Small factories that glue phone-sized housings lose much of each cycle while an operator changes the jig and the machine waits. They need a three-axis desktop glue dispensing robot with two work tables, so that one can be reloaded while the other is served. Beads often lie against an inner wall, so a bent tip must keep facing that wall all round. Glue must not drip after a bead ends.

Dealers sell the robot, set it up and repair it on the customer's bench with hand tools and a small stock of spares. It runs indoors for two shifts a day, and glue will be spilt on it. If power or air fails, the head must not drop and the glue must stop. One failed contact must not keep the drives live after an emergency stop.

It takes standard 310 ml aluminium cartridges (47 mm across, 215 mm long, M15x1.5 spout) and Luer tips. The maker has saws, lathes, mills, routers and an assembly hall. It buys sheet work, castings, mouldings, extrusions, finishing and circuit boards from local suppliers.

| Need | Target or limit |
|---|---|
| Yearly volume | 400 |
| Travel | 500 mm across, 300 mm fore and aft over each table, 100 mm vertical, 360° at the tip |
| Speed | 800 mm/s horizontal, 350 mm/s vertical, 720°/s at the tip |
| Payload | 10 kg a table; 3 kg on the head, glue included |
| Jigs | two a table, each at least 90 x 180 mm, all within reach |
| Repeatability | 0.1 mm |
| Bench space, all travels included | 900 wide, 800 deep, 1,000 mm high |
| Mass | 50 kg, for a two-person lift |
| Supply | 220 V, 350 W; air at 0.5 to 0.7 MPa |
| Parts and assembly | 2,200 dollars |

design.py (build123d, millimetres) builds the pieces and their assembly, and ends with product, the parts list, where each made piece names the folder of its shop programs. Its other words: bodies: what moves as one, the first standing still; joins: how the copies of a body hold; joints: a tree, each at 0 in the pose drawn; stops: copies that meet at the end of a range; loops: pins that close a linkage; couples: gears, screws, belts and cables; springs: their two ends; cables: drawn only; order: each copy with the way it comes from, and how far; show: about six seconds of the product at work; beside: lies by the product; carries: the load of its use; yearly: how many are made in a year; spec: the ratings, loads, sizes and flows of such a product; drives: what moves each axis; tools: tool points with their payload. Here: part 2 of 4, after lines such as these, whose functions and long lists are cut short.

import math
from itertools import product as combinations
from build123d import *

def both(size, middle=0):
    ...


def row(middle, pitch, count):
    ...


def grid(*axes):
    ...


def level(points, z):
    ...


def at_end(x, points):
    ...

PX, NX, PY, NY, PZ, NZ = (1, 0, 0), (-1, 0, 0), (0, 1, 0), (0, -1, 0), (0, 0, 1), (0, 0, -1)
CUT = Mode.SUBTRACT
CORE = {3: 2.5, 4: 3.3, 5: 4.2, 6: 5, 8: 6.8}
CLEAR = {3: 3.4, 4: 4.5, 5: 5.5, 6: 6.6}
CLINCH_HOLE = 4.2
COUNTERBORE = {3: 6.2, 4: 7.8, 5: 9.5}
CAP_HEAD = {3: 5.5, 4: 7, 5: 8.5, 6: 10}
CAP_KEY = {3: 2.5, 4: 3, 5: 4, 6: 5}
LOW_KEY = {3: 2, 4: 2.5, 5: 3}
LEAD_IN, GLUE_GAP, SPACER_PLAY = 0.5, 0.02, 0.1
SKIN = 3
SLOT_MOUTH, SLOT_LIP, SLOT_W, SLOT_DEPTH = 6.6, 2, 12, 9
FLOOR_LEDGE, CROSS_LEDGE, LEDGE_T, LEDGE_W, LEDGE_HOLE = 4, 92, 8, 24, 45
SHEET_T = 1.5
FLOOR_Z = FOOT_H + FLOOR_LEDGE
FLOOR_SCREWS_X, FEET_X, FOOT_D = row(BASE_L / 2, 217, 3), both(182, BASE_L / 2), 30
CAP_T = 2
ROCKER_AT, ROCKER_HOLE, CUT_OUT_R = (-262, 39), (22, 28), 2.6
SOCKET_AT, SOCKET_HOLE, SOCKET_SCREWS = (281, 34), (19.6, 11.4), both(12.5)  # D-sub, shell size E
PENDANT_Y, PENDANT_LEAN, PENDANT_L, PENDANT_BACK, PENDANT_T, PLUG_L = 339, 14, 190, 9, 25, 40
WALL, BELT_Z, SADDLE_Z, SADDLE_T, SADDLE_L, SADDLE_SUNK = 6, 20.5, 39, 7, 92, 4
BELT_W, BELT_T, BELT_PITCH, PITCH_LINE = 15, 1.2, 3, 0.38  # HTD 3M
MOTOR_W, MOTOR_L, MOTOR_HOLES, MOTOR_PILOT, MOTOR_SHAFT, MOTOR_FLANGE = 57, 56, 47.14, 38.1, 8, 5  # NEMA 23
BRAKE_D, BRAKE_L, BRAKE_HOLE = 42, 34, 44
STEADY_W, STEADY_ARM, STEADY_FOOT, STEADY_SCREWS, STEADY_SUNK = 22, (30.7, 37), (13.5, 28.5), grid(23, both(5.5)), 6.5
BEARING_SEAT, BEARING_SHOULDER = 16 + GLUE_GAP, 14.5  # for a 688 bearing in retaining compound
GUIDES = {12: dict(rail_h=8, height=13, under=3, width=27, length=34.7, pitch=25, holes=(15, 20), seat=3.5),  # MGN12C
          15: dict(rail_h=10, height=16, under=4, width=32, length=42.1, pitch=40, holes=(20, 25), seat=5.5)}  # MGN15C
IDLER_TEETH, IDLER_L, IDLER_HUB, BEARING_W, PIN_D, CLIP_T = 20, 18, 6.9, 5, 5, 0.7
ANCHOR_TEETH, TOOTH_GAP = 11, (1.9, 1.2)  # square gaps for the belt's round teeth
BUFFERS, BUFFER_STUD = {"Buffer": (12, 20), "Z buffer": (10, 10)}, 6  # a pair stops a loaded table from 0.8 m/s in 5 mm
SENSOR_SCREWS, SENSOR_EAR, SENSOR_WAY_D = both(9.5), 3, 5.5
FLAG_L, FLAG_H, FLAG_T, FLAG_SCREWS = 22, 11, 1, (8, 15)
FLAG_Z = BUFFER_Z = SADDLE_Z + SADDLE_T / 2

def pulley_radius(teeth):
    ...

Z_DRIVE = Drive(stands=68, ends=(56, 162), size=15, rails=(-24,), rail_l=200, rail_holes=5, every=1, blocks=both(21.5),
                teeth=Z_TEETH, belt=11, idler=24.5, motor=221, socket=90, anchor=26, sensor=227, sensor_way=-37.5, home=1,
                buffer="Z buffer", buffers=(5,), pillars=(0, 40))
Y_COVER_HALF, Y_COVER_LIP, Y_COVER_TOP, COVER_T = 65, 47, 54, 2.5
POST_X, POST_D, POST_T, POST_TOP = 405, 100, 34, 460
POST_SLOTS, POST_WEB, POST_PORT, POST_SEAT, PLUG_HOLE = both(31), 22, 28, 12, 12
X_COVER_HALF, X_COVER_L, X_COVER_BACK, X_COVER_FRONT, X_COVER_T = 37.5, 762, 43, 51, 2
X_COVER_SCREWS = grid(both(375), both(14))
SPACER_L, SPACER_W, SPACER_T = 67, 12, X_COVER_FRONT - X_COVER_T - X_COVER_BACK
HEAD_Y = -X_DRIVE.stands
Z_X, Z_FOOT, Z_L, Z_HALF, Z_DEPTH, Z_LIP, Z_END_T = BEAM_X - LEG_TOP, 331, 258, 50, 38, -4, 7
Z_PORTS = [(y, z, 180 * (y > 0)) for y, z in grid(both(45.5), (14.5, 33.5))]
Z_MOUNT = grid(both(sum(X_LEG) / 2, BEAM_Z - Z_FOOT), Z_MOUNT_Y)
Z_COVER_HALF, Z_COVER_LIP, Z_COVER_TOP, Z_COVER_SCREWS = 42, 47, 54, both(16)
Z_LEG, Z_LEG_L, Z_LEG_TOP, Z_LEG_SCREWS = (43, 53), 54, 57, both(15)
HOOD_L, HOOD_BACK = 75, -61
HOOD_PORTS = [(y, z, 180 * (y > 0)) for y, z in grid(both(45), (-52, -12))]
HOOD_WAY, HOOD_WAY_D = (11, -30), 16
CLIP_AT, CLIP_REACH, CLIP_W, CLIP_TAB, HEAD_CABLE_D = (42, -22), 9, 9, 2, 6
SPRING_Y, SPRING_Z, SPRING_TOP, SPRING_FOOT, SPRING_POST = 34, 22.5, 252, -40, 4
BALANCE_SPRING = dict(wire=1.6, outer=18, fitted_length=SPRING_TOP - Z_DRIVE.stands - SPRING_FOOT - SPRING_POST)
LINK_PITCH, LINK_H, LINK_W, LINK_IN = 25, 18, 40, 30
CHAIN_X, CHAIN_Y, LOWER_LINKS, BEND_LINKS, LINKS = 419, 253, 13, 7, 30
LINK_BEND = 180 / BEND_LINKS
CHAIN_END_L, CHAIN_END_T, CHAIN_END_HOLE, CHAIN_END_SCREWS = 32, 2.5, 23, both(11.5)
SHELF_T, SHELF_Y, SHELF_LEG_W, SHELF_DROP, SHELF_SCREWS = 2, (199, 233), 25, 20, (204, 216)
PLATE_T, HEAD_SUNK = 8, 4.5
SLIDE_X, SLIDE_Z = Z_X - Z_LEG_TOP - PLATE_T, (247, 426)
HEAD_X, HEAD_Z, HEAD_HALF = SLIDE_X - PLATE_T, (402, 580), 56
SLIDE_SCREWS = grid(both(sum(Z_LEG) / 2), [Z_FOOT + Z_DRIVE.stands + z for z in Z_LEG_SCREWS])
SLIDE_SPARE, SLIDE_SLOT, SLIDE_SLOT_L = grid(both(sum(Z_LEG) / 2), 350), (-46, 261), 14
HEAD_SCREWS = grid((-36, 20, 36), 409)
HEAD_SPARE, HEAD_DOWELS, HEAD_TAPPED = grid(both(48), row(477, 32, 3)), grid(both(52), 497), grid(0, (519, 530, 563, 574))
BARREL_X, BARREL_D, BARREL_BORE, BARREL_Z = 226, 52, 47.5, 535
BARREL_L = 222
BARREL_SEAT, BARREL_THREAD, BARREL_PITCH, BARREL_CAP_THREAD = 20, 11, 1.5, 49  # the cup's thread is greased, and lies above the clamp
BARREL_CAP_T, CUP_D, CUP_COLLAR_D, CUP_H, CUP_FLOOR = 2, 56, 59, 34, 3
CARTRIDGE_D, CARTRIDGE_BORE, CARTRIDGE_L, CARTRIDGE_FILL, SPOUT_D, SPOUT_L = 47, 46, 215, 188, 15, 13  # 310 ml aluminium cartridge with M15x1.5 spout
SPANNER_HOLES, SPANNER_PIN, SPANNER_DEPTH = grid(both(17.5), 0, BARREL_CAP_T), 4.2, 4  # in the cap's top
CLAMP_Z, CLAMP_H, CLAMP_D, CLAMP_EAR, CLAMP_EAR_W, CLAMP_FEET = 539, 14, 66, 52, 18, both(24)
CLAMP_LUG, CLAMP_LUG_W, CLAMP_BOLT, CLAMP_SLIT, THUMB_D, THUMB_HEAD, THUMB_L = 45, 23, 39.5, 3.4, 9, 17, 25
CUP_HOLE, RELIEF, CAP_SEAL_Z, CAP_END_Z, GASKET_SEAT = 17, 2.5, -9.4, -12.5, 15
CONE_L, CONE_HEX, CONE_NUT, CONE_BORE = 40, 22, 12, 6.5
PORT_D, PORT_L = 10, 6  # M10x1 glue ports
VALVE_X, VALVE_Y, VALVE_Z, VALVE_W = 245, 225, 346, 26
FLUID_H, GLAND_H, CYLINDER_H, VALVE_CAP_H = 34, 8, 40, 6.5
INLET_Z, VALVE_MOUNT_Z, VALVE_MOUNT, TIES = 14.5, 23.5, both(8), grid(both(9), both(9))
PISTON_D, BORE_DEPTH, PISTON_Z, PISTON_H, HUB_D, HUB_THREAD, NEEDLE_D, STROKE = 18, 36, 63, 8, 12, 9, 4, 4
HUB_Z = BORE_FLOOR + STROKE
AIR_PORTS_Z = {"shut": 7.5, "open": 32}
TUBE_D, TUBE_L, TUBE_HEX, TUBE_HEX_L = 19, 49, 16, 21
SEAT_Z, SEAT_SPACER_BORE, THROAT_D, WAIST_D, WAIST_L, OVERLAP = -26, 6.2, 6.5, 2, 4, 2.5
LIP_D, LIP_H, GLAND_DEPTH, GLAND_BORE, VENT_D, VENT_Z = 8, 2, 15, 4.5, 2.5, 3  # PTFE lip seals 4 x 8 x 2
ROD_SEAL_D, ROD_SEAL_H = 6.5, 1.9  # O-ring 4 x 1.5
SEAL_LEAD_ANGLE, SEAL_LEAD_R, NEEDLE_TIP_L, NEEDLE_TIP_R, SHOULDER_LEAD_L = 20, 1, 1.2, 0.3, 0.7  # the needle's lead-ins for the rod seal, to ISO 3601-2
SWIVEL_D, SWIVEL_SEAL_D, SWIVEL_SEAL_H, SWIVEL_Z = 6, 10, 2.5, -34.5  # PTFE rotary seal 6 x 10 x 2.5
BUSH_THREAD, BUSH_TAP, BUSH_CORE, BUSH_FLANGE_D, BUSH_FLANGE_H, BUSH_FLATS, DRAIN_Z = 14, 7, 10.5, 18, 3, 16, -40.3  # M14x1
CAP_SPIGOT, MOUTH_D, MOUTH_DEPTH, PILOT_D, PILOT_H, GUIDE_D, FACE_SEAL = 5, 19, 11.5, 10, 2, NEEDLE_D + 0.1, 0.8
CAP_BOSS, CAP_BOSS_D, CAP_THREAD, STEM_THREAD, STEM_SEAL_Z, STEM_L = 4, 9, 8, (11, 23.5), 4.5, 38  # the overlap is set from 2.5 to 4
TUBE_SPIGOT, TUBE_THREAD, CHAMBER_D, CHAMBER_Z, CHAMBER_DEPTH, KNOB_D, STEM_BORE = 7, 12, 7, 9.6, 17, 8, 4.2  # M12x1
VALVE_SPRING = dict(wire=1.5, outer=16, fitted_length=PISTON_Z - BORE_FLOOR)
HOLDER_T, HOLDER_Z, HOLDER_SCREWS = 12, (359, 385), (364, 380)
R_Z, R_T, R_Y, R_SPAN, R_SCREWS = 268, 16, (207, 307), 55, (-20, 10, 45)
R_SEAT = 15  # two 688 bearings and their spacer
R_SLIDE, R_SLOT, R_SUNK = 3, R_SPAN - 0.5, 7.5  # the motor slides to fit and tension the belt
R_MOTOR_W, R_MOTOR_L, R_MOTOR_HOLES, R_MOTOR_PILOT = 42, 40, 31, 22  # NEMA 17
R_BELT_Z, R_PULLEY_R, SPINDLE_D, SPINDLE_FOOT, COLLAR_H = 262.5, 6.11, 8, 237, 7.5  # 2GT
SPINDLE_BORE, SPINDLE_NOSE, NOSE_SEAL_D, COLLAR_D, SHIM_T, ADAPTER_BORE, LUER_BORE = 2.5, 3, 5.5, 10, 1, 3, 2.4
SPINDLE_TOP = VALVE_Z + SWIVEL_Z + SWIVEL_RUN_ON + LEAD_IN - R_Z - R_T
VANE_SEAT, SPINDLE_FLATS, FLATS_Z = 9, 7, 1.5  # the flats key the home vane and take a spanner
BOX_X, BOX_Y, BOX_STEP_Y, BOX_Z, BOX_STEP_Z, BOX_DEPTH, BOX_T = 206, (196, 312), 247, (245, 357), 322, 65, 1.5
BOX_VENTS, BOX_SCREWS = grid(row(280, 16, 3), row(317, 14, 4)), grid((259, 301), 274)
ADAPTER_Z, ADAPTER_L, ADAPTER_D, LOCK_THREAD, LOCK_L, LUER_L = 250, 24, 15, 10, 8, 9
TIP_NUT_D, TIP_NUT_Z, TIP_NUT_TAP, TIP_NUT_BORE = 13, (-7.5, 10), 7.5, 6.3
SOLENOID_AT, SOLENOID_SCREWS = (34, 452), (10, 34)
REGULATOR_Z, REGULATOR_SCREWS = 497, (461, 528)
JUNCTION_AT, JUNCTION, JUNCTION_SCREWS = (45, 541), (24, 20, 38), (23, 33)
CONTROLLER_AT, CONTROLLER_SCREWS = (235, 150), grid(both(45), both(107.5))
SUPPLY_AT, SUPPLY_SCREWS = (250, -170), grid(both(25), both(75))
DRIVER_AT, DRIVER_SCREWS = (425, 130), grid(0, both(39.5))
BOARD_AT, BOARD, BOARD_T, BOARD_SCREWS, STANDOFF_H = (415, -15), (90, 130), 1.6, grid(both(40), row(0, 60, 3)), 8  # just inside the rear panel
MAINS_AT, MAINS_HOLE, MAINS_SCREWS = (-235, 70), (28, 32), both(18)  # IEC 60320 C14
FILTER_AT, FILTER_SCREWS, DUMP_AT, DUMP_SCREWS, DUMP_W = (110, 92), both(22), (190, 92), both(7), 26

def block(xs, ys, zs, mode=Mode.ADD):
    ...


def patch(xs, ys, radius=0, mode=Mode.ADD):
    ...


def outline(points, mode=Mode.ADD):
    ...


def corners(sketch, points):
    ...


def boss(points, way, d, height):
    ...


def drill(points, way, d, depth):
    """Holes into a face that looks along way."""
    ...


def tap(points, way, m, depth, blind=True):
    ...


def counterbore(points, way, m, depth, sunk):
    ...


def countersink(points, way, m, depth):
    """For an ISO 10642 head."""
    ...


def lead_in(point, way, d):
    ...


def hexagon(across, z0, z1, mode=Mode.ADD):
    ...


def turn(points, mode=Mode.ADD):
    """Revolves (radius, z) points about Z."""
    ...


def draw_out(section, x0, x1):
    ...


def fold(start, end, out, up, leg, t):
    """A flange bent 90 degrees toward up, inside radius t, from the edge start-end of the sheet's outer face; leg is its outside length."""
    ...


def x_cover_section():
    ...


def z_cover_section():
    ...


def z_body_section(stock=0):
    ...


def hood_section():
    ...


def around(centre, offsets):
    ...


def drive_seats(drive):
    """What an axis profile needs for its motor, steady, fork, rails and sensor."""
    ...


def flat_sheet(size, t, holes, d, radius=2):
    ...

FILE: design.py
def make_x_cover():
    with BuildPart() as piece:
        draw_out(x_cover_section(), *both(X_COVER_L / 2))
        drill(level(X_COVER_SCREWS, X_COVER_FRONT), PZ, CLEAR[3], X_COVER_T)
    return piece.part


def make_cover_spacer():
    with BuildPart() as piece:
        Box(SPACER_L, SPACER_W, SPACER_T)
        drill([(y, 0, SPACER_T / 2) for x, y in X_COVER_SCREWS if x > 0], PZ, CLEAR[3], SPACER_T)
    return piece.part


# ---- Z unit pieces

def make_z_body():
    with BuildPart() as piece:
        draw_out(z_body_section(), 0, Z_L)
        drive_seats(Z_DRIVE)
        drill(level(Z_MOUNT, WALL), PZ, CLEAR[5], WALL)
        tap([(SPRING_TOP, SPRING_Y, WALL)], PZ, 4, WALL, blind=False)
        for x, way in ((0, NX), (Z_L, PX)):
            tap(at_end(x, Z_PORTS), way, 3, 10, blind=False)
    return piece.part


def z_end_plate(back, ports, way):
    """Lies from X = 0 outward along way; a tongue in front carries the cover."""
    front, tongue, outer = Z_COVER_TOP - COVER_T, Z_COVER_HALF - 4, way[0] * Z_END_T
    with BuildPart() as piece:
        with BuildSketch(Plane.YZ) as plan:
            patch(both(Z_HALF), (back, Z_DEPTH), 1)
            patch(both(tongue), (0, front))
            fillet(corners(plan, grid(both(tongue), Z_DEPTH)), 5.5)
        extrude(amount=outer)
        countersink(at_end(outer, ports), way, 3, Z_END_T)
        tap(grid(outer / 2, Z_COVER_SCREWS, front), PZ, 3, 7)
        tap(grid(outer, Z_DRIVE.buffers, BUFFER_Z), way, 4, Z_END_T, blind=False)
    return piece.part


def make_z_top_plate():
    with BuildPart() as piece:
        add(z_end_plate(HOOD_BACK, Z_PORTS + HOOD_PORTS, PX))
        tap([(Z_END_T, *CLIP_AT)], PX, 3, Z_END_T, blind=False)
    return piece.part


def make_z_bottom_plate():
    with BuildPart() as piece:
        add(z_end_plate(Z_LIP, Z_PORTS, NX))
        drill([(0, Z_DRIVE.fork, BELT_Z)], PX, CLEAR[4], Z_END_T)
    return piece.part


Z_COVER_HOLES = grid((-Z_END_T / 2, Z_L + Z_END_T / 2), Z_COVER_SCREWS, Z_COVER_TOP)


def make_z_cover():
    with BuildPart() as piece:
        draw_out(z_cover_section(), -Z_END_T, Z_L + Z_END_T)
        drill(Z_COVER_HOLES, PZ, CLEAR[3], COVER_T)
    return piece.part


def chain_bend(pin, travel=0):
    """How far the chain is bent at a pin when the head has gone so far to the right."""
    laid = LOWER_LINKS + travel / (2 * LINK_PITCH)
    return LINK_BEND * max(0, min(1, pin + 1 - laid, laid + BEND_LINKS - pin))


def chain_pins():
    """The place of each link, at its first pin, and last that of the moving end."""
    places = [Pos(CHAIN_X, CHAIN_Y, POST_TOP + LINK_H / 2) * Rot(0, 0, -90)]
    for pin in range(1, LINKS + 1):
        places.append(places[-1] * Pos(LINK_PITCH, 0, 0) * Rot(0, -chain_bend(pin), 0))
    return places


CHAIN_END = chain_pins()[-1].position
SHELF_X, SHELF_Z = Z_X - HOOD_BACK, round(CHAIN_END.Z - LINK_H / 2, 2)
SHELF_HOLE_Z = SHELF_Z - SHELF_DROP + 7
HOOD_FOOT = Z_FOOT + Z_L - HOOD_L


def make_motor_hood():
    with BuildPart() as piece:
        draw_out(hood_section(), 0, HOOD_L)
        for x, way in ((0, NX), (HOOD_L, PX)):
            tap(at_end(x, HOOD_PORTS), way, 3, 10, blind=False)
        tap(grid(SHELF_HOLE_Z - HOOD_FOOT, [y - HEAD_Y for y in SHELF_SCREWS], HOOD_BACK), NZ, 3, SKIN, blind=False)
        drill([(*HOOD_WAY, HOOD_BACK)], NZ, HOOD_WAY_D, SKIN)
        drill([(Z_DRIVE.motor - Z_L + HOOD_L, Z_DRIVE.belt, HOOD_BACK)], NZ, BRAKE_HOLE, SKIN)
    return piece.part


HOOD_MIDDLE = (HOOD_BACK + Z_LIP) / 2


def make_hood_floor():
    with BuildPart() as piece:
        add(flat_sheet((2 * Z_HALF, Z_LIP - HOOD_BACK), CAP_T, [(y, z - HOOD_MIDDLE) for y, z, _ in HOOD_PORTS], CLEAR[3], 1))
        with BuildSketch():
            with Locations(*grid(row(0, 10, 7), 0)):
                SlotOverall(36, 4, rotation=90)
        extrude(amount=CAP_T, mode=CUT)
    return piece.part


def make_chain_bracket():
    """The shelf's top is Z = 0; the leg hangs at X = 0."""
    with BuildPart() as piece:
        block((2 * SHELF_T, CHAIN_X - SHELF_X + LINK_W / 2), [y - HEAD_Y for y in SHELF_Y], (-SHELF_T, 0))
        fold((2 * SHELF_T, SHELF_Y[0] - HEAD_Y, 0), (2 * SHELF_T, SHELF_Y[0] + SHELF_LEG_W - HEAD_Y, 0), NX, NZ, SHELF_DROP, SHELF_T)
        drill(grid(0, [y - HEAD_Y for y in SHELF_SCREWS], SHELF_HOLE_Z - SHELF_Z), NX, CLEAR[3], SHELF_T)
        drill(grid([CHAIN_X - SHELF_X + d for d in CHAIN_END_SCREWS], CHAIN_END.Y + CHAIN_END_HOLE - HEAD_Y, 0), PZ, CLINCH_HOLE, SHELF_T)
    return piece.part


# ---- Head pieces; the two plates have their front at X = 0 and their foot at Z = 0

def on_plate(points, foot, x=0):
    return [(x, y, z - foot) for y, z in points]


HOLDER_HOLES = grid(VALVE_Y + (VALVE_W + HOLDER_T) / 2 - HEAD_Y, HOLDER_SCREWS)
R_HOLES = grid(R_SCREWS, R_Z + R_T / 2)
R_SENSOR_Z = R_Z + R_T + COLLAR_H + 0.5
R_SENSOR_HOLES = grid([VALVE_Y - HEAD_Y + d for d in SENSOR_SCREWS], R_SENSOR_Z)
CLAMP_HOLES = grid(CLAMP_FEET, CLAMP_Z + CLAMP_H / 2)
SOLENOID_HOLES = grid(SOLENOID_AT[0], [SOLENOID_AT[1] + z for z in SOLENOID_SCREWS])
JUNCTION_HOLES = grid(JUNCTION_AT[0], [JUNCTION_AT[1] + z for z in JUNCTION_SCREWS])


def make_slide_plate():
    foot = SLIDE_Z[0]
    with BuildPart() as piece:
        block((0, PLATE_T), both(Z_LEG[1]), (0, SLIDE_Z[1] - foot))
        counterbore(on_plate(SLIDE_SCREWS + SLIDE_SPARE, foot), NX, 4, PLATE_T, HEAD_SUNK)
        countersink(on_plate(R_HOLES, foot, PLATE_T), PX, 4, PLATE_T)
        counterbore(on_plate(HOLDER_HOLES, foot, PLATE_T), PX, 4, PLATE_T, HEAD_SUNK)  # tightened once the swivel bush has centred the valve
        tap(on_plate(HEAD_SCREWS, foot), NX, 5, PLATE_T, blind=False)
        tap(on_plate(R_SENSOR_HOLES, foot), NX, 3, PLATE_T, blind=False)
        with BuildSketch(Plane.YZ):
            with Locations((SLIDE_SLOT[0], SLIDE_SLOT[1] - foot)):
                SlotOverall(SLIDE_SLOT_L, CLEAR[4], rotation=90)
        extrude(amount=PLATE_T, mode=CUT)
    return piece.part


def make_head_plate():
    foot = HEAD_Z[0]
    with BuildPart() as piece:
        block((0, PLATE_T), both(HEAD_HALF), (0, HEAD_Z[1] - foot))
        countersink(on_plate(HEAD_SCREWS, foot), NX, 5, PLATE_T)
        counterbore(on_plate(HEAD_SPARE, foot), NX, 5, PLATE_T, 5)
        drill(on_plate(HEAD_DOWELS, foot), NX, CLEAR[4], PLATE_T)
        tap(on_plate(HEAD_TAPPED, foot), NX, 4, PLATE_T, blind=False)
        tap(on_plate(SOLENOID_HOLES + JUNCTION_HOLES, foot), NX, 3, PLATE_T, blind=False)
        countersink(on_plate(CLAMP_HOLES, foot, PLATE_T), PX, 5, PLATE_T)
        tap(on_plate(grid(HEAD_HALF, REGULATOR_SCREWS), foot, PLATE_T / 2), PY, 3, 8)
    return piece.part


def clamp_outline():
    def on_ring(width):
        return -math.sqrt(CLAMP_D ** 2 - width ** 2) / 2

    with BuildSketch() as plan:
        Circle(CLAMP_D / 2)
        patch((0, HEAD_X - BARREL_X), both(CLAMP_D / 2))
        patch((-CLAMP_EAR, 0), both(CLAMP_EAR_W / 2))
        patch(both(CLAMP_LUG_W / 2), (-CLAMP_LUG, 0))
        fillet(corners(plan, grid(on_ring(CLAMP_EAR_W), both(CLAMP_EAR_W / 2))), 5.5)
        fillet(corners(plan, [(-CLAMP_LUG_W / 2, on_ring(CLAMP_LUG_W)), (CLAMP_LUG_W / 2, -CLAMP_D / 2)]), 3.5)
    return plan.sketch


def make_barrel_clamp():
    back = HEAD_X - BARREL_X
    with BuildPart() as piece:
        extrude(clamp_outline(), amount=CLAMP_H, dir=PZ)
        drill([(0, 0, CLAMP_H)], PZ, CUP_D, CLAMP_H)
        lead_in((0, 0, CLAMP_H), PZ, CUP_D)
        block(both(CLAMP_SLIT / 2), (-CLAMP_LUG, 0), (0, CLAMP_H), CUT)
        drill([(-CLAMP_LUG_W / 2, -CLAMP_BOLT, CLAMP_H / 2)], NX, CLEAR[5], CLAMP_LUG_W / 2)
        tap([(CLAMP_LUG_W / 2, -CLAMP_BOLT, CLAMP_H / 2)], PX, 5, CLAMP_LUG_W / 2, blind=False)
        tap(grid(back, CLAMP_FEET, CLAMP_H / 2), PX, 5, 10)
    return piece.part


def make_barrel_tube():
    r, bore, mouth, end = BARREL_D / 2, BARREL_BORE / 2, BARREL_CAP_THREAD / 2, BARREL_L - 10
    with BuildPart() as piece:
        turn([(bore, BARREL_SEAT), (r - 1, BARREL_SEAT), (r, BARREL_SEAT + 1), (r, BARREL_L), (mouth, BARREL_L), (mouth, end), (mouth + 0.1, end),
              (mouth + 0.1, end - RELIEF), (bore, end - RELIEF)])
    return piece.part


def make_barrel_cup():
    """Its floor's top is Z = 0. It hangs in the clamp by its collar, and is gripped where its wall is thick."""
    r, collar, seat, bore = CUP_D / 2, CUP_COLLAR_D / 2, BARREL_D / 2, BARREL_BORE / 2
    rests, top = CLAMP_Z + CLAMP_H - BARREL_Z, CUP_H - CUP_FLOOR
    with BuildPart() as piece:
        turn([(CUP_HOLE / 2, -CUP_FLOOR), (r - 1, -CUP_FLOOR), (r, 1 - CUP_FLOOR), (r, rests), (collar, rests), (collar, top - 1), (collar - 1, top),
              (seat, top), (seat, BARREL_SEAT + RELIEF), (seat + 0.1, BARREL_SEAT + RELIEF), (seat + 0.1, BARREL_SEAT), (bore, BARREL_SEAT), (bore, 0), (CUP_HOLE / 2, 0)])
    return piece.part


def make_barrel_cap():
    """Its shoulder is Z = 0; the spigot seals inside the cartridge. It stays in the tube, which is unscrewed from the cup to change the cartridge."""
    r, thread, spigot, low = BARREL_D / 2, BARREL_CAP_THREAD / 2, CARTRIDGE_BORE / 2 - 0.1, CARTRIDGE_L - BARREL_L + 0.5
    root, (under, over) = spigot - 1.5, both(1.35, CAP_SEAL_Z)
    with BuildPart() as piece:
        turn([(0, BARREL_CAP_T), (r - 0.7, BARREL_CAP_T), (r, BARREL_CAP_T - 0.7), (r, 0), (thread - 0.8, 0), (thread - 0.8, -2), (thread, -2), (thread, low + 0.7),
              (thread - 0.7, low), (spigot, low), (spigot, over), (root, over), (root, under), (spigot, under),
              (spigot, CAP_END_Z + 0.7), (spigot - 0.7, CAP_END_Z), (0, CAP_END_Z)])
        drill([(0, 0, BARREL_CAP_T)], PZ, CORE[5], BARREL_CAP_T - CAP_END_Z)
        tap([(0, 0, BARREL_CAP_T)], PZ, 5, 7, blind=False)
        drill(SPANNER_HOLES, PZ, SPANNER_PIN, SPANNER_DEPTH)
    return piece.part


def make_outlet_cone():
    """Hangs from Z = 0, screwed on the cartridge's spout."""
    with BuildPart() as piece:
        hexagon(CONE_HEX, -CONE_NUT, 0)
        turn([(0, -CONE_NUT), (10.8, -CONE_NUT), (6.5, -CONE_L), (0, -CONE_L)])
        drill([(0, 0, 0)], PZ, SPOUT_D, 12.5)
        drill([(0, 0, 0)], PZ, SPOUT_D - 1.5, GASKET_SEAT)
        drill([(0, 0, -CONE_L)], NZ, PORT_D, PORT_L + 1)
        drill([(0, 0, -CONE_L)], NZ, PORT_D - 1, PORT_L + 3)
        drill([(0, 0, 0)], PZ, CONE_BORE, CONE_L)
    return piece.part


def valve_bar(height):
    with BuildSketch() as square:
        Rectangle(VALVE_W, VALVE_W)
        chamfer(square.vertices(), 2)
    extrude(square.sketch, amount=height)


def make_fluid_body():
    with BuildPart() as piece:
        valve_bar(FLUID_H)
        for d, depth in ((14.5, FACE_SEAL), (TUBE_THREAD, TUBE_SPIGOT + 1), (TUBE_THREAD - 1, CHAMBER_Z), (CHAMBER_D, CHAMBER_DEPTH), (GUIDE_D, FLUID_H)):
            drill([(0, 0, 0)], NZ, d, depth)
        drill([(0, 0, FLUID_H)], PZ, LIP_D, GLAND_DEPTH)
        lead_in((0, 0, FLUID_H), PZ, LIP_D)
        for d, depth in ((PORT_D, PORT_L - 1), (PORT_D - 1, PORT_L + 0.6), (4.5, VALVE_W / 2 - 1)):
            drill([(-VALVE_W / 2, 0, INLET_Z)], NX, d, depth)
        tap(grid(VALVE_MOUNT, VALVE_W / 2, VALVE_MOUNT_Z), PY, 4, 10, blind=False)
        drill(grid(VALVE_MOUNT, VALVE_W / 2, VALVE_MOUNT_Z), PY, CORE[4], 14)
        drill(grid(VALVE_MOUNT, -VALVE_W / 2, VALVE_MOUNT_Z), NY, 3.5, 14)
        tap(level(TIES, FLUID_H), PZ, 3, 5)
    return piece.part


def make_gland_plate():
    """Its spigot holds the glue seal down. The room between that and the air seal above is vented to the rear, so a leak of either shows."""
    r, low = LIP_D / 2 - 0.03, LIP_H + SPACER_PLAY - GLAND_DEPTH
    with BuildPart() as piece:
        valve_bar(GLAND_H)
        turn([(0, 0), (r, 0), (r, low + 0.3), (r - 0.3, low), (0, low)])
        drill([(0, 0, GLAND_H)], PZ, PILOT_D + 0.1, PILOT_H + 0.1)
        drill([(0, 0, GLAND_H)], PZ, GLAND_BORE, GLAND_H - low)
        drill(level(TIES, GLAND_H), PZ, CLEAR[3], GLAND_H)
        drill([(VALVE_W / 2, 0, VENT_Z)], PX, VENT_D, VALVE_W / 2)
    return piece.part


def make_air_cylinder():
    with BuildPart() as piece:
        valve_bar(CYLINDER_H)
        boss([(0, 0, 0)], NZ, PILOT_D, PILOT_H)
        for d, top, depth in ((MOUTH_D, 0, MOUTH_DEPTH), (PISTON_D, MOUTH_DEPTH, BORE_DEPTH)):
            drill([(0, 0, CYLINDER_H)], PZ, d, depth)
            lead_in((0, 0, CYLINDER_H - top), PZ, d)
        drill([(0, 0, -PILOT_H)], NZ, GUIDE_D, CYLINDER_H)
        drill([(0, 0, -PILOT_H)], NZ, ROD_SEAL_D, ROD_SEAL_H)
        drill(level(TIES, CYLINDER_H), PZ, CLEAR[3], CYLINDER_H)
        tap(grid(0, VALVE_W / 2, list(AIR_PORTS_Z.values())), PY, 5, 6, blind=False)
    return piece.part


def make_valve_cap():
    r, guide, low = MOUTH_D / 2 - 0.05, CAP_BOSS_D / 2, -CAP_SPIGOT - CAP_BOSS
    with BuildPart() as piece:
        valve_bar(VALVE_CAP_H)
        turn([(0, 0), (r, 0), (r, -1.5), (r - 1.15, -1.5), (r - 1.15, -3.5), (r, -3.5), (r, 0.5 - CAP_SPIGOT), (r - 0.5, -CAP_SPIGOT),
              (guide, -CAP_SPIGOT), (guide, low + 0.5), (guide - 0.5, low), (0, low)])
        drill([(0, 0, VALVE_CAP_H)], PZ, STEM_BORE, VALVE_CAP_H - low)
        tap([(0, 0, VALVE_CAP_H)], PZ, 6, CAP_THREAD)
        counterbore(level(TIES, VALVE_CAP_H), PZ, 3, VALVE_CAP_H, 3.5)
    return piece.part


def make_piston():
    """Its hub guides the spring, and meets the cylinder's floor when the valve is open."""
    r, hub, low = PISTON_D / 2 - 0.05, HUB_D / 2, HUB_Z - PISTON_Z
    with BuildPart() as piece:
        turn([(0, low), (hub - 1, low), (hub, low + 1), (hub, 0), (r - 0.5, 0), (r, 0.5), (r, 3), (r - 1.2, 3), (r - 1.2, 5), (r, 5),
              (r, PISTON_H - 0.5), (r - 0.5, PISTON_H), (0, PISTON_H)])
        tap([(0, 0, low)], NZ, 3, HUB_THREAD)
    return piece.part


def make_valve_needle():
    """Z = 0 is the underside of its seat. Head and stem have one size, so the glue's pressure does not push it; glue passes the waist.
    The tip and both ends of the stem have a rounded lead-in for the seals."""
    r, waist, shoulder = NEEDLE_D / 2, WAIST_D / 2, HUB_Z - SEAT_Z
    low, slope = OVERLAP + r - waist, math.tan(math.radians(SEAL_LEAD_ANGLE))
    tip, head = (r - NEEDLE_TIP_L * slope, -NEEDLE_TIP_L), (r, 0)
    stem = [(r, low + WAIST_L + (r - waist) / slope), (r, shoulder - SHOULDER_LEAD_L)]
    with BuildPart() as piece:
        with BuildSketch(Plane.XZ) as half:
            outline([(0, -NEEDLE_TIP_L), tip, head, (r, OVERLAP), (waist, low), (waist, low + WAIST_L), *stem, (r - SHOULDER_LEAD_L * slope, shoulder),
                     (1.1, shoulder), (1.1, shoulder + 1.3), (1.5, shoulder + 1.3), (1.5, shoulder + 7.1), (1.1, shoulder + 7.5), (0, shoulder + 7.5)])
            fillet(corners(half, [head, *stem]), SEAL_LEAD_R)
            fillet(corners(half, [tip]), NEEDLE_TIP_R)
        revolve(half.sketch, Axis.Z)
    return piece.part


def make_stroke_screw():
    """Its tip is Z = 0."""
    (under, over), (start, end) = both(0.65, STEM_SEAL_Z), STEM_THREAD
    with BuildPart() as piece:
        turn([(0, 0), (2, 0), (2, under), (1.3, under), (1.3, over), (2, over), (2, start), (2.4, start), (3, start + 0.6), (3, end), (2.2, end), (2.2, end + 2),
              (KNOB_D / 2, end + 2), (KNOB_D / 2, STEM_L - 0.5), (KNOB_D / 2 - 0.5, STEM_L), (0, STEM_L)])
    return piece.part

def make_seat_tube():
    """Its shoulder is Z = 0. The needle's seat goes in from above, the swivel's seal and bush from below."""
    r, thread, mouth = TUBE_D / 2, TUBE_THREAD / 2, [(0, 0, -TUBE_L)]
    with BuildPart() as piece:
        turn([(0, TUBE_SPIGOT), (thread - 0.6, TUBE_SPIGOT), (thread, TUBE_SPIGOT - 0.6), (thread, 1.6), (thread - 0.7, 1.6), (thread - 0.7, 0), (0, 0)])
        hexagon(TUBE_HEX, -TUBE_HEX_L, 0)
        turn([(0, -TUBE_HEX_L), (r, -TUBE_HEX_L), (r, 0.5 - TUBE_L), (r - 0.5, -TUBE_L), (0, -TUBE_L)])
        drill([(0, 0, TUBE_SPIGOT)], PZ, LIP_D, TUBE_SPIGOT - SEAT_Z)
        for d, depth in ((BUSH_THREAD, BUSH_TAP), (BUSH_THREAD - 1, BUSH_CORE), (SWIVEL_SEAL_D, TUBE_L + SWIVEL_Z), (THROAT_D, TUBE_L)):
            drill(mouth, NZ, d, depth)
        lead_in((0, 0, BUSH_CORE - TUBE_L), NZ, SWIVEL_SEAL_D)
        tap([(-r, 0, DRAIN_Z)], NX, 3, 4, blind=False)
    return piece.part


def make_seat_spacer():
    return make_ring(SEAT_SPACER_BORE, LIP_D - SPACER_PLAY, CHAMBER_Z - SEAT_Z - LIP_H - SPACER_PLAY)


def make_swivel_bush():
    """Its shoulder is Z = 0. It backs the swivel's seal and guides the spindle; what passes the seal leaves by the cross hole."""
    flange, thread, pilot, end = BUSH_FLANGE_D / 2, BUSH_THREAD / 2, SWIVEL_SEAL_D / 2 - 0.03, BUSH_TAP - 1
    top = TUBE_L + SWIVEL_Z - SWIVEL_SEAL_H - SPACER_PLAY
    with BuildPart() as piece:
        turn([(0, -BUSH_FLANGE_H), (flange, -BUSH_FLANGE_H), (flange, 0), (thread - 0.7, 0), (thread - 0.7, 1.6), (thread, 1.6), (thread, end - 0.6),
              (thread - 0.6, end), (pilot, end), (pilot, top - 0.3), (pilot - 0.3, top), (0, top)])
        drill([(0, 0, top)], PZ, SWIVEL_D + SPACER_PLAY, top + BUSH_FLANGE_H)
        drill([(-pilot, 0, TUBE_L + DRAIN_Z)], NX, VENT_D, 2 * pilot)
        for s in both(1):
            block((s * BUSH_FLATS / 2, s * flange), both(flange), (-BUSH_FLANGE_H, 0), CUT)
    return piece.part


def make_valve_holder():
    """X = 0 and Z = 0 as the valve's; it lies on the valve's left flank at Y = 0."""
    with BuildPart() as piece:
        block((-VALVE_W / 2, SLIDE_X - VALVE_X), (0, HOLDER_T), [z - VALVE_Z for z in HOLDER_Z])
        drill(grid(VALVE_MOUNT, HOLDER_T, VALVE_MOUNT_Z), PY, CLEAR[4], HOLDER_T)
        tap(grid(SLIDE_X - VALVE_X, HOLDER_T / 2, [z - VALVE_Z for z in HOLDER_SCREWS]), PX, 4, 10)
    return piece.part


R_MOTOR_SCREWS = grid(both(R_MOTOR_HOLES / 2), both(R_MOTOR_HOLES / 2, R_SPAN))
R_SLOTS, R_PILOT_SLOT = around((0, R_SLOT - R_SPAN), R_MOTOR_SCREWS), R_MOTOR_PILOT + 0.2


def make_spindle_bracket():
    """The spindle's axis is Z."""
    front, back = BOX_X + BOX_T - VALVE_X, SLIDE_X - VALVE_X
    with BuildPart() as piece:
        block((front, back), [y - VALVE_Y for y in R_Y], (0, R_T))
        drill([(0, 0, 0)], NZ, BEARING_SEAT, R_SEAT)
        lead_in((0, 0, 0), NZ, BEARING_SEAT)
        drill([(0, 0, 0)], NZ, BEARING_SHOULDER, R_T)
        for points, width, depth in (([(0, R_SLOT)], R_PILOT_SLOT, R_T), (R_SLOTS, CLEAR[3], R_T), (R_SLOTS, COUNTERBORE[3], R_SUNK)):
            with BuildSketch():
                with Locations(*points):
                    SlotCenterToCenter(R_SLIDE, width, rotation=90)
            extrude(amount=depth, mode=CUT)
        tap([(back, y + HEAD_Y - VALVE_Y, z - R_Z) for y, z in R_HOLES], PX, 4, 10)
        tap([(front, y - VALVE_Y, z - R_Z) for y, z in BOX_SCREWS], NX, 3, 8)
    return piece.part


def make_spindle():
    """Z = 0 is the bracket's top."""
    r, foot, s = SPINDLE_D / 2, SPINDLE_FOOT - R_Z - R_T, SWIVEL_D / 2
    with BuildPart() as piece:
        turn([(SPINDLE_BORE / 2, foot), (r - 0.7, foot), (r - 0.7, foot + SPINDLE_NOSE), (r, foot + SPINDLE_NOSE + 0.7), (r, R_SEAT - R_T),
              (COLLAR_D / 2, R_SEAT - R_T), (COLLAR_D / 2, COLLAR_H), (VANE_SEAT / 2, COLLAR_H), (VANE_SEAT / 2, COLLAR_H + FLAG_T), (s, COLLAR_H + FLAG_T),
              (s, SPINDLE_TOP - LEAD_IN), (s - LEAD_IN, SPINDLE_TOP), (SPINDLE_BORE / 2, SPINDLE_TOP)])
        for side in both(1):
            block(both(COLLAR_D), (side * SPINDLE_FLATS / 2, side * COLLAR_D), (FLATS_Z, SPINDLE_TOP), CUT)
    return piece.part


def make_spindle_spacer():
    return make_ring(SPINDLE_D + SPACER_PLAY, 10, R_SEAT - 2 * BEARING_W)


def make_home_vane():
    with BuildSketch() as hole:
        Circle((VANE_SEAT + SPACER_PLAY) / 2)
        Rectangle(COLLAR_D, SPINDLE_FLATS + SPACER_PLAY, mode=Mode.INTERSECT)
    with BuildPart() as piece:
        with BuildSketch():
            Circle(16)
            patch((-17, 0), both(17), mode=CUT)
            Circle(7)
            add(hole.sketch, mode=CUT)
        extrude(amount=FLAG_T)
    return piece.part


def make_nozzle_adapter():
    """Hangs from Z = 0 and ends in the tip nut's thread and a 6 % Luer cone (ISO 80369-7). It tightens on the spindle's end, over an O-ring."""
    r, thread, floor, root = ADAPTER_D / 2, LOCK_THREAD / 2, ADAPTER_Z - SPINDLE_FOOT, -ADAPTER_L - LOCK_L
    with BuildPart() as piece:
        turn([(0, 0), (r - 0.5, 0), (r, -0.5), (r, -15), (r - 1.5, -15), (r - 1.5, -18), (r, -18), (r, 1 - ADAPTER_L), (r - 1, -ADAPTER_L),
              (thread - 0.7, -ADAPTER_L), (thread - 0.7, -ADAPTER_L - 1.6), (thread, -ADAPTER_L - 1.6), (thread, root + 0.6), (thread - 0.6, root),
              (2.27, root), (2, root - LUER_L), (0, root - LUER_L)])
        for d, depth in ((SPINDLE_D, 11), (SPINDLE_D - 1, floor), (NOSE_SEAL_D, floor + FACE_SEAL), (ADAPTER_BORE, ADAPTER_L + 2), (LUER_BORE, LUER_L - root)):
            drill([(0, 0, 0)], PZ, d, depth)
    return piece.part


def make_tip_nut():
    """Its shoulder, Z = 0, draws the tip's flange up the cone."""
    r, (low, top) = TIP_NUT_D / 2, TIP_NUT_Z
    with BuildPart() as piece:
        turn([(0, top), (r - 0.3, top), (r, top - 0.3), (r, -1.5), (r - 1.8, low), (0, low)])
        for d, depth in ((LOCK_THREAD, TIP_NUT_TAP), (LOCK_THREAD - 1, top), (TIP_NUT_BORE, top - low)):
            drill([(0, 0, top)], PZ, d, depth)
    return piece.part


def make_nozzle_box():
    """The front's outer face is Z = 0, its lower right corner the origin; X runs to the left, Y up."""
    t, b, gap = BOX_T, 2 * BOX_T, 0.3
    wide, high = BOX_Y[1] - BOX_Y[0], BOX_Z[1] - BOX_Z[0]
    step_x, step_y = BOX_STEP_Y - BOX_Y[0], BOX_STEP_Z - BOX_Z[0]
    with BuildPart() as piece:
        with BuildSketch():
            patch((b, wide - b), (b, step_y - t - gap))
            patch((step_x + t + gap, wide - b), (b, high - b))
            for d, points in ((4, BOX_VENTS), (CLEAR[3], BOX_SCREWS)):
                with Locations(*around((-BOX_Y[0], -BOX_Z[0]), points)):
                    Circle(d / 2, mode=CUT)
        extrude(amount=t)
        fold((b + gap, b, 0), (wide - b - gap, b, 0), NY, PZ, BOX_DEPTH, t)
        fold((wide - b, b + gap, 0), (wide - b, high - b - gap, 0), PX, PZ, BOX_DEPTH, t)
        fold((step_x + b, high - b, 0), (wide - b - gap, high - b, 0), PY, PZ, BOX_DEPTH, t)
        fold((b, b + gap, 0), (b, step_y - b, 0), NX, PZ, BOX_DEPTH, t)
        fold((step_x + b, high, b + gap), (step_x + b, high, BOX_DEPTH), NX, NY, high - step_y, t)
        fold((0, step_y - b, b + gap), (0, step_y - b, BOX_DEPTH), PY, PX, step_x - gap, t)
        with BuildSketch(Plane.XZ):
            with Locations((VALVE_Y - BOX_Y[0], BOX_DEPTH)):
                SlotCenterToCenter(2 * (BOX_DEPTH + BOX_X - VALVE_X), TUBE_D + 3, rotation=90)
        extrude(amount=-step_y, mode=CUT)
    return piece.part


# ---- Standard parts and bought units

def make_screw(name):
    """From its standard name, such as ISO4762 M4x12."""
    standard, size = name.split()
    m, length = (int(v) for v in size[1:].split("x"))
    r, tip = m / 2, 0.12 * m
    shank = [(0, -length), (r - tip, -length), (r, tip - length)]
    head, key, depth = {
        "ISO4762": ([(r, 0), (CAP_HEAD[m] / 2, 0), (CAP_HEAD[m] / 2, 0.9 * m), (0.45 * CAP_HEAD[m], m), (0, m)], CAP_KEY[m], 0.55 * m),
        "ISO7380": ([(r, 0), (0.95 * m, 0), (0.95 * m, 0.08 * m), (0.74 * m, 0.36 * m), (0.39 * m, 0.55 * m), (0, 0.55 * m)], LOW_KEY.get(m), 0.33 * m),
        "ISO10642": ([(r, -0.62 * m), (1.12 * m, 0), (0, 0)], LOW_KEY.get(m), 0.44 * m),
        "ISO4026": ([(r, 0), (0, 0)], r, 0.4 * length)}[standard]
    with BuildPart() as piece:
        turn(shank + head)
        hexagon(key, head[-1][1] - depth, head[-1][1], CUT)
    return piece.part


def make_nut(d, across, height):
    with BuildPart() as piece:
        hexagon(across, 0, height)
        drill([(0, 0, height)], PZ, d, height)
    return piece.part


def make_turned(*points):
    with BuildPart() as piece:
        turn(list(points))
    return piece.part


def make_ring(bore, outer, height):
    return make_turned((bore / 2, 0), (outer / 2, 0), (outer / 2, height), (bore / 2, height))


def make_outer_ring(inner, outer, width):
    a, b = inner / 2 + 0.05, outer / 2
    return make_turned((a, 0.3), (b - 0.8, 0.3), (b - 0.8, 0), (b, 0), (b, width), (b - 0.8, width), (b - 0.8, width - 0.3), (a, width - 0.3))


def spring(wire, outer, fitted_length):
    return make_ring(outer - 2 * wire, outer, fitted_length)


def make_balance_spring():
    return spring(**BALANCE_SPRING)


def make_valve_spring():
    return spring(**VALVE_SPRING)


def make_o_ring(bore, cord):
    with BuildPart() as piece:
        Torus((bore + cord) / 2, cord / 2)
    return piece.part


def make_e_clip(groove, outer):
    with BuildPart() as piece:
        add(make_ring(groove, outer, CLIP_T))
        block((0, outer), both(0.42 * groove), (0, CLIP_T), CUT)
    return piece.part


def make_bush(hole, length, wall):
    """Two barbed tongues catch behind the wall."""
    r = hole / 2
    with BuildPart() as piece:
        turn([(r - 0.9, 1), (r + 0.9, 1), (r + 0.9, 0), (r, 0), (r, 0.4 - length), (r - 0.4, -length), (r - 0.9, -length)])
        for s in both(1):
            block(both(hole), (s * 2, s * 3), (-length, -0.5), CUT)
            with BuildSketch(Plane.XZ):
                outline([(s * (r - 0.5), -wall), (s * (r + 0.3), -wall), (s * (r - 0.5), -wall - 3)])
            extrude(amount=2, both=True)
    return piece.part


def make_buffer(d, length):
    return make_turned((0, -BUFFER_STUD), (2, -BUFFER_STUD), (2, 0), (d / 2, 0), (d / 2, length), (0, length))


def make_lip_seal(bore, outer, height):
    """Its heel is Z = 0. The lips face the glue, and are drawn as their spring spreads them when free."""
    a, b, lip, spread = bore / 2, outer / 2, 0.6, 0.2
    return make_turned((a + SPACER_PLAY, 0), (b - SPACER_PLAY, 0), (b + spread, height), (b + spread - lip, height), (b - lip, height / 2),
                       (a + lip, height / 2), (a - spread + lip, height), (a - spread, height))


def make_thumb_screw():
    r = THUMB_D / 2
    return make_turned((0, -THUMB_L), (1.9, -THUMB_L), (2.5, 0.6 - THUMB_L), (2.5, 0), (r, 0), (r, THUMB_HEAD - 0.8), (r - 0.8, THUMB_HEAD), (0, THUMB_HEAD))


def make_pillar(length):
    with BuildPart() as piece:
        hexagon(8, 0, length)
        boss([(0, 0, 0)], NZ, 4, BUFFER_STUD)
        drill([(0, 0, length)], PZ, 4, 7)
    return piece.part


def make_foot():
    r = FOOT_D / 2
    return make_turned((0, LEDGE_T), (4, LEDGE_T), (4, 0), (r - 2.5, 0), (r - 2.5, -4.5), (r, -4.5), (r - 2, -FLOOR_Z), (0, -FLOOR_Z))


def make_grommet(bore, hole, wall):
    r = hole / 2
    return make_turned((bore / 2, -1.5), (r, -1.5), (r + 0.6, 0), (r, 0), (r, wall), (r + 1, wall), (r + 1, wall + 1.5), (bore / 2, wall + 1.5))


def make_hole_plug():
    r = PLUG_HOLE / 2
    with BuildPart() as piece:
        turn([(0, 1.4), (5, 1.2), (7.3, 0.5), (7.3, 0), (r, 0), (r, -SKIN), (r + 0.4, -SKIN), (r - 0.2, -7), (r - 1.2, -7), (r - 1.2, 0), (0, 0)])
        block(both(PLUG_HOLE), both(4.2), (-8, -1), CUT)
    return piece.part


def make_slot_nut():
    with BuildPart() as piece:
        block(both(10), both(SLOT_W / 2 - 0.5), (-SLOT_LIP - 6, -SLOT_LIP))
        drill([(0, 0, 0)], PZ, 6, 9)
    return piece.part


def make_motor():
    with BuildPart() as piece:
        with BuildSketch():
            RectangleRounded(MOTOR_W, MOTOR_W, 4.5)
        extrude(amount=-MOTOR_L)
        with BuildSketch(Plane.XY.offset(-MOTOR_FLANGE)):
            with GridLocations(MOTOR_W, MOTOR_W, 2, 2):
                RectangleRounded(20, 20, 4.5)
        extrude(amount=-MOTOR_L, mode=CUT)
        block((-MOTOR_W / 2 - 7, 0), both(8), (-30, -18))  # keyed socket
        boss([(0, 0, 0)], PZ, MOTOR_PILOT, 1.6)
        drill(grid(both(MOTOR_HOLES / 2), both(MOTOR_HOLES / 2), 0), PZ, CLEAR[4], MOTOR_FLANGE)
        drill([(0, 0, 2)], PZ, MOTOR_SHAFT + 0.1, MOTOR_L - 2)
        drill([(0, 0, -9.9)], PZ, 30.4, MOTOR_L - 21.8)
    return piece.part


def rotor(shaft, out, flat, core, length):
    with BuildPart() as piece:
        turn([(0, out), (shaft / 2 - 0.4, out), (shaft / 2, out - 0.4), (shaft / 2, -10), (core / 2, -10), (core / 2, 12 - length), (shaft / 2, 12 - length), (shaft / 2, 5 - length), (0, 5 - length)])
        block((shaft / 2 - 0.5, shaft), both(shaft), (4, flat), CUT)
    return piece.part


def make_motor_rotor():
    return rotor(MOTOR_SHAFT, STEADY_ARM[1], 12, 30, MOTOR_L)


def make_brake():
    with BuildPart() as piece:
        boss([(0, 0, -MOTOR_L)], NZ, BRAKE_D, BRAKE_L)
        fillet(piece.edges().group_by(Axis.Z)[0], 3)
    return piece.part


def make_nozzle_motor():
    with BuildPart() as piece:
        with BuildSketch() as frame:
            Rectangle(R_MOTOR_W, R_MOTOR_W)
            chamfer(frame.vertices(), 4)
        extrude(amount=-R_MOTOR_L)
        block(both(8), (8, 15), (-R_MOTOR_L - 5, -R_MOTOR_L))  # keyed socket, entered from behind
        boss([(0, 0, 0)], PZ, R_MOTOR_PILOT, 2)
        drill(grid(both(R_MOTOR_HOLES / 2), both(R_MOTOR_HOLES / 2), 0), PZ, 3, 4.5)
        drill([(0, 0, 2)], PZ, 5.1, R_MOTOR_L - 2)
        drill([(0, 0, -9.9)], PZ, 22.4, R_MOTOR_L - 21.8)
    return piece.part


def toothed_wheel(teeth, r, gap, width, flange):
    """The belt runs at Z = 0, between two flanges."""
    with BuildSketch() as wheel:
        Circle(r)
        with PolarLocations(r - 0.15 * gap, teeth):
            Circle(gap / 2, mode=CUT)
    extrude(wheel.sketch, amount=width / 2, both=True)
    boss([(0, 0, width / 2), (0, 0, -width / 2 - 1)], PZ, flange, 1)


def make_idler():
    with BuildPart() as piece:
        toothed_wheel(IDLER_TEETH, pulley_radius(IDLER_TEETH), TOOTH_GAP[0], IDLER_L - 2, 22)
        drill([(0, 0, IDLER_L / 2)], PZ, IDLER_HUB + 0.1, IDLER_L)
        for way in (PZ, NZ):
            drill([Vector(way) * (IDLER_L / 2)], way, 9.6, 0.3)
    return piece.part


def make_pulley(teeth, r, gap, width, flange, hub, bore):
    """The hub points down and has two M3 set screws."""
    with BuildPart() as piece:
        toothed_wheel(teeth, r, gap, width, flange)
        boss([(0, 0, -width / 2 - 1)], NZ, hub, 7)
        drill([(0, 0, width)], PZ, bore + 0.02, 3 * width)
        for way in (PX, PY):
            drill([Vector(way) * (hub / 2) + Vector(0, 0, -width / 2 - 4.5)], way, 3, hub / 2 - 1.6)
    return piece.part


def make_belt(wheels, t, width):
    """Round two wheels, each given as (centre, radius)."""
    (a, ra), (b, rb) = [(Vector(centre), r) for centre, r in wheels]
    wrap = math.degrees(math.acos((ra - rb) / (b - a).length))
    right, left = [(b - a).normalized().rotate(Axis.Z, angle) for angle in both(wrap)]
    with BuildPart() as piece:
        with BuildSketch():
            for more, mode in ((t, Mode.ADD), (0, CUT)):
                with BuildLine():
                    strands = [Line(a + side * (ra + more), b + side * (rb + more)) for side in (right, left)]
                    TangentArc(strands[0] @ 1, strands[1] @ 1, tangent=strands[0] % 1)
                    TangentArc(strands[1] @ 0, strands[0] @ 0, tangent=-(strands[1] % 0))
                make_face(mode=mode)
        extrude(amount=width / 2, both=True)
    return piece.part


def make_axis_belt(drive):
    return make_belt([((drive.idler, drive.fork), pulley_radius(IDLER_TEETH)), ((drive.motor, drive.belt), drive.radius)], BELT_T, BELT_W)


def rail_section(size, play=0):
    high = GUIDES[size]["rail_h"]
    with BuildSketch() as section:
        patch(both(size / 2 + play), (0, high + play))
        for s in both(1):
            patch(both(1 - play, s * size / 2), both(1 - play, high - 2.5), mode=CUT)
    return section.sketch


def make_rail(drive):
    high = drive.guide["rail_h"]
    holes = grid(row(0, drive.guide["pitch"], drive.rail_holes), 0, high)
    with BuildPart() as piece:
        draw_out(rail_section(drive.size), *both(drive.rail_l / 2))
        drill(holes, PZ, 3.5, high)
        drill(holes, PZ, 6, high - drive.guide["seat"])
    return piece.part


def block_holes(size):
    return grid(*(both(v / 2) for v in GUIDES[size]["holes"]), GUIDES[size]["height"])


def make_guide_block(size):
    g = GUIDES[size]
    with BuildPart() as piece:
        block(both(g["length"] / 2), both(g["width"] / 2 - 0.3), (g["under"], g["height"] - 0.4))
        block(both(g["length"] / 2 - 6.5), both(g["width"] / 2), (g["under"], g["height"]))
        extrude(Plane.YZ * rail_section(size, 0.03), amount=g["length"], both=True, mode=CUT)
        drill(block_holes(size), PZ, 3, 3.8)
    return piece.part


def make_home_sensor():
    with BuildPart() as piece:
        block(both(13), both(3.5), (0, SENSOR_EAR))
        block(both(3.2), both(6.7), (0, 17))
        block(both(4), both(2.5), (8, 17), CUT)
        drill(grid(SENSOR_SCREWS, 0, SENSOR_EAR), PZ, CLEAR[3], SENSOR_EAR)
    return piece.part


def make_spring_post():
    r, (low, high) = SPRING_POST / 2, both(BALANCE_SPRING["outer"] / 2 + 0.2, SADDLE_Z - SPRING_Z)
    return make_turned((0, -5.5), (2, -5.5), (2, 0), (3, 0), (3, low), (r, low), (r, high), (3.5, high), (3.5, high + 1.3), (0, high + 1.3))


def chain_eyes():
    """Outer cheeks with the eyes, at X = 0."""
    for way in (PY, NY):
        at = [Vector(way) * (LINK_W / 2 - 2.3)]
        drill(at, way, LINK_H + 0.6, 3)
        boss(at, way, LINK_H - 0.4, 2.3)
        drill([Vector(way) * (LINK_W / 2)], way, 6.2, 3)


def chain_studs(x):
    """Inner cheeks with the pins."""
    for way in (PY, NY):
        inside = [Vector(way) * (LINK_IN / 2) + Vector(x, 0, 0)]
        drill([Vector(way) * (LINK_W / 2) + Vector(x, 0, 0)], way, LINK_H + 0.6, 2.5)
        boss(inside, way, LINK_H - 0.4, 2.5)
        boss(inside, way, 6, 4.5)


def chain_trough(x0, x1):
    block((x0, x1), both(LINK_W / 2), both(LINK_H / 2))
    block((x0, x1), both(LINK_IN / 2), both(LINK_H / 2 - 1.5), CUT)


def make_chain_link():
    """+Z is the inside of the bend."""
    with BuildPart() as piece:
        chain_trough(0.3, LINK_PITCH - 0.3)
        for x in (0, LINK_PITCH):
            block(both(2.5, x), both(LINK_W), (0, LINK_H), CUT)
        chain_eyes()
        chain_studs(LINK_PITCH)
    return piece.part


def make_chain_end(side):
    """side -1: the fixed end, with pins; 1: the moving end, with eyes."""
    face = side * LINK_H / 2
    with BuildPart() as piece:
        chain_trough(side * 2.5, side * 15)
        block((side * 12, side * CHAIN_END_L), both(LINK_W / 2), (face, face - side * CHAIN_END_T))
        chain_eyes() if side > 0 else chain_studs(0)
        drill(grid(side * CHAIN_END_HOLE, CHAIN_END_SCREWS, face), (0, 0, side), CLEAR[3], CHAIN_END_T)
    return piece.part


def make_button():
    return make_turned((0, 1.6), (7.4, 1.6), (7.4, 0.6), (8, 0.6), (8, 2), (9.5, 2), (11, 0.5), (11, 0), (9.5, 0), (9.5, -18), (7, -18), (7, -26), (0, -26))


def make_mushroom():
    with BuildPart() as piece:
        with BuildSketch(Plane.XZ):
            with BuildLine():
                Polyline((0, 26), (0, 11), (11, 11), (11.5, 15), (14.5, 18), (14.5, 21))
                RadiusArc((0, 26), (14.5, 21), 24)
            make_face()
        revolve(axis=Axis.Z)
    return piece.part


def make_rocker_body():
    w, h = ROCKER_HOLE
    with BuildPart() as piece:
        with BuildSketch():
            RectangleRounded(w - 0.1, h - 0.1, CUT_OUT_R)
        extrude(amount=-22)
        block(both(w / 2 + 1.5), both(h / 2 + 1.5), (0, 2))
        for s in both(1):
            block(both(5), (s * (h / 2 - 2.5), s * (h / 2 - 1.1)), (-19, -0.5), CUT)
            with BuildSketch(Plane.YZ):
                outline([(s * (h / 2 - 0.1), -SKIN), (s * (h / 2 + 0.5), -SKIN), (s * (h / 2 - 0.1), -SKIN - 4)])
            extrude(amount=3, both=True)
    return piece.part


def make_rocker():
    with BuildPart() as piece:
        with BuildSketch(Plane.YZ):
            outline([(-12, 2), (12, 2), (12, 3), (0, 3.5), (-11, 7)])
        extrude(amount=9, both=True)
    return piece.part


def d_shell(w, h, z0, z1, mode=Mode.ADD):
    with BuildSketch(Plane.XY.offset(z0)) as shell:
        outline([(-w / 2, h / 2), (w / 2, h / 2), (w / 2 - 0.18 * h, -h / 2), (0.18 * h - w / 2, -h / 2)])
        fillet(shell.vertices(), 2.4)
    extrude(shell.sketch, amount=z1 - z0, mode=mode)


def make_pendant_socket():
    """Z = 0 is the panel's outer face."""
    with BuildPart() as piece:
        block(both(15.5), both(6.2), (-SKIN - 3, -SKIN))
        d_shell(17, 8, -14, 4)
        drill(grid(SOCKET_SCREWS, 0, -SKIN), PZ, 3, 3)
    return piece.part


def make_jack_post():
    with BuildPart() as piece:
        hexagon(5, 0, 4)
        boss([(0, 0, 0)], NZ, 3, 7)
    return piece.part


def make_plug():
    """Its shell points to -Z; the cable leaves at Z = PLUG_L."""
    with BuildPart() as piece:
        with BuildSketch(Plane.XZ) as hood:
            outline([(-16, 0), (16, 0), (16, 10), (10, 14), (9, 30), (-9, 30), (-10, 14), (-16, 10)])
            fillet(hood.vertices(), 1.5)
        extrude(amount=7.5, both=True)
        boss(grid(SOCKET_SCREWS, 0, 9), PZ, 4.4, 22)
        boss([(0, 0, 30)], PZ, 9, PLUG_L - 30)
        boss(grid(0, 0, (31, 34)), PZ, 11.5, 1.6)
        d_shell(18.6, 9.4, -5, 0)
        d_shell(16.94, 7.94, -5, 0, CUT)
    return piece.part


def pendant_outline(inset=0):
    half = [(37, 0), (37, 100), (46, 118), (46, PENDANT_L)]
    with BuildSketch() as face:
        outline(half + [(-x, y) for x, y in half[::-1]])
        fillet(face.vertices(), 10)
        if inset:
            offset(amount=-inset)
    return face.sketch


def make_pendant_back():
    with BuildPart() as piece:
        extrude(pendant_outline(), amount=PENDANT_BACK, dir=PZ)
        fillet(piece.edges().group_by(Axis.Z)[0], 3)
        extrude(Plane.XY.offset(2) * pendant_outline(2.5), amount=PENDANT_BACK, dir=PZ, mode=CUT)
        with BuildSketch(Plane.XY.offset(3)) as hanger:
            outline([(-34, PENDANT_L - 1), (34, PENDANT_L - 1), (26, PENDANT_L + 22), (-26, PENDANT_L + 22)])
            fillet(hanger.vertices().group_by(Axis.Y)[-1], 6)
            patch(both(17), (PENDANT_L + 5, PENDANT_L + 16), 3, CUT)
        extrude(amount=PENDANT_BACK - 3)
    return piece.part


SCREEN, KEYPAD = (both(35), (126, 176)), (both(31), (20, 116))


def make_pendant_front():
    with BuildPart() as piece:
        extrude(Plane.XY.offset(PENDANT_BACK) * pendant_outline(), amount=PENDANT_T - PENDANT_BACK, dir=PZ)
        fillet(piece.edges().group_by(Axis.Z)[-1], 3)
        extrude(Plane.XY.offset(PENDANT_BACK) * pendant_outline(2.5), amount=PENDANT_T - PENDANT_BACK - 3, dir=PZ, mode=CUT)
        for window in (SCREEN, KEYPAD):
            block(*window, (PENDANT_T - 1, PENDANT_T), CUT)
        block(both(9.1), (0, 3), both(4.67, 15), CUT)
    return piece.part


def make_pendant_screen():
    with BuildPart() as piece:
        block(*SCREEN, (PENDANT_T - 1, PENDANT_T - 0.3))
    return piece.part


def make_pendant_keys():
    with BuildPart() as piece:
        for x in row(0, 12, 5):
            block(both(0.5, x), KEYPAD[1], (PENDANT_T - 1, PENDANT_T - 0.7))
        block(KEYPAD[0], both(0.5, KEYPAD[1][0] + 0.5), (PENDANT_T - 1, PENDANT_T - 0.7))
        with Locations(*grid(row(0, 12, 5), row(sum(KEYPAD[1]) / 2, 10.4, 9), PENDANT_T)):
            Box(10, 8, 2)
    return piece.part


def make_controller():
    with BuildPart() as piece:
        block(both(61), both(113.3), (0, SHEET_T))
        block(both(61), both(101), (0, 20))
        block(both(46), both(101), (0, 49.2))
        for s in both(1):
            for y in row(0, 23, 8):
                block((s * 46, s * 61), both(10, y), (20, 31))  # plug-in terminals
        with Locations(*grid(both(46), row(0, 8, 23), 41)):
            Box(3, 2.5, 11, mode=CUT)
        drill(level(CONTROLLER_SCREWS, SHEET_T), PZ, 4, SHEET_T)
    return piece.part


def make_supply():
    with BuildPart() as piece:
        block(both(57.5), both(107.5), (0, 30))
        block(both(50), (93, 107.5), (20, 30), CUT)
        drill([(12, -55, 30)], PZ, 56, 1.5)
        drill(level(SUPPLY_SCREWS, 0), NZ, 4, 6)
    return piece.part


def make_driver():
    with BuildPart() as piece:
        block(both(28), both(43), (0, SHEET_T))
        block(both(28), both(35), (0, 21))
        block((-28, -18), both(35), (16, 21), CUT)
        drill(level(DRIVER_SCREWS, SHEET_T), PZ, CLEAR[3], SHEET_T)
    return piece.part


def make_stop_board():
    return flat_sheet(BOARD, BOARD_T, BOARD_SCREWS, 3.2)


def make_mains_inlet():
    with BuildPart() as piece:
        block(both(22), both(18), (0, 3))
        with BuildSketch():
            RectangleRounded(MAINS_HOLE[0] - 0.4, MAINS_HOLE[1] - 0.4, 2)
        extrude(amount=-38)
        block(both(12), (-3, 13), (-14, 3), CUT)
        block(both(11), (-14, -6), (2, 3), CUT)
        with Locations((-7, 3, -8), (7, 3, -8), (0, 7, -8)):
            Box(2, 4, 13)
        drill(grid(MAINS_SCREWS, 0, 3), PZ, CLEAR[3], 3)
    return piece.part


def make_air_filter():
    with BuildPart() as piece:
        block(both(28), both(8), (0, 5))
        block(both(15), both(15), (0, 36))
        boss([(0, -15, 20)], NY, 28, 50)
        boss([(0, 15, 20)], PY, 24, 22)
        boss([(-30, 0, 20)], PX, 11, 60)
        boss([(0, 0, 36)], PZ, 28, 12)
        drill(grid(FILTER_SCREWS, 0, 0), NZ, 4, 5)
    return piece.part


DUMP_PORTS = {"in": ((-DUMP_W / 2, 0, 20), NX), "out": ((DUMP_W / 2, 0, 20), PX)}
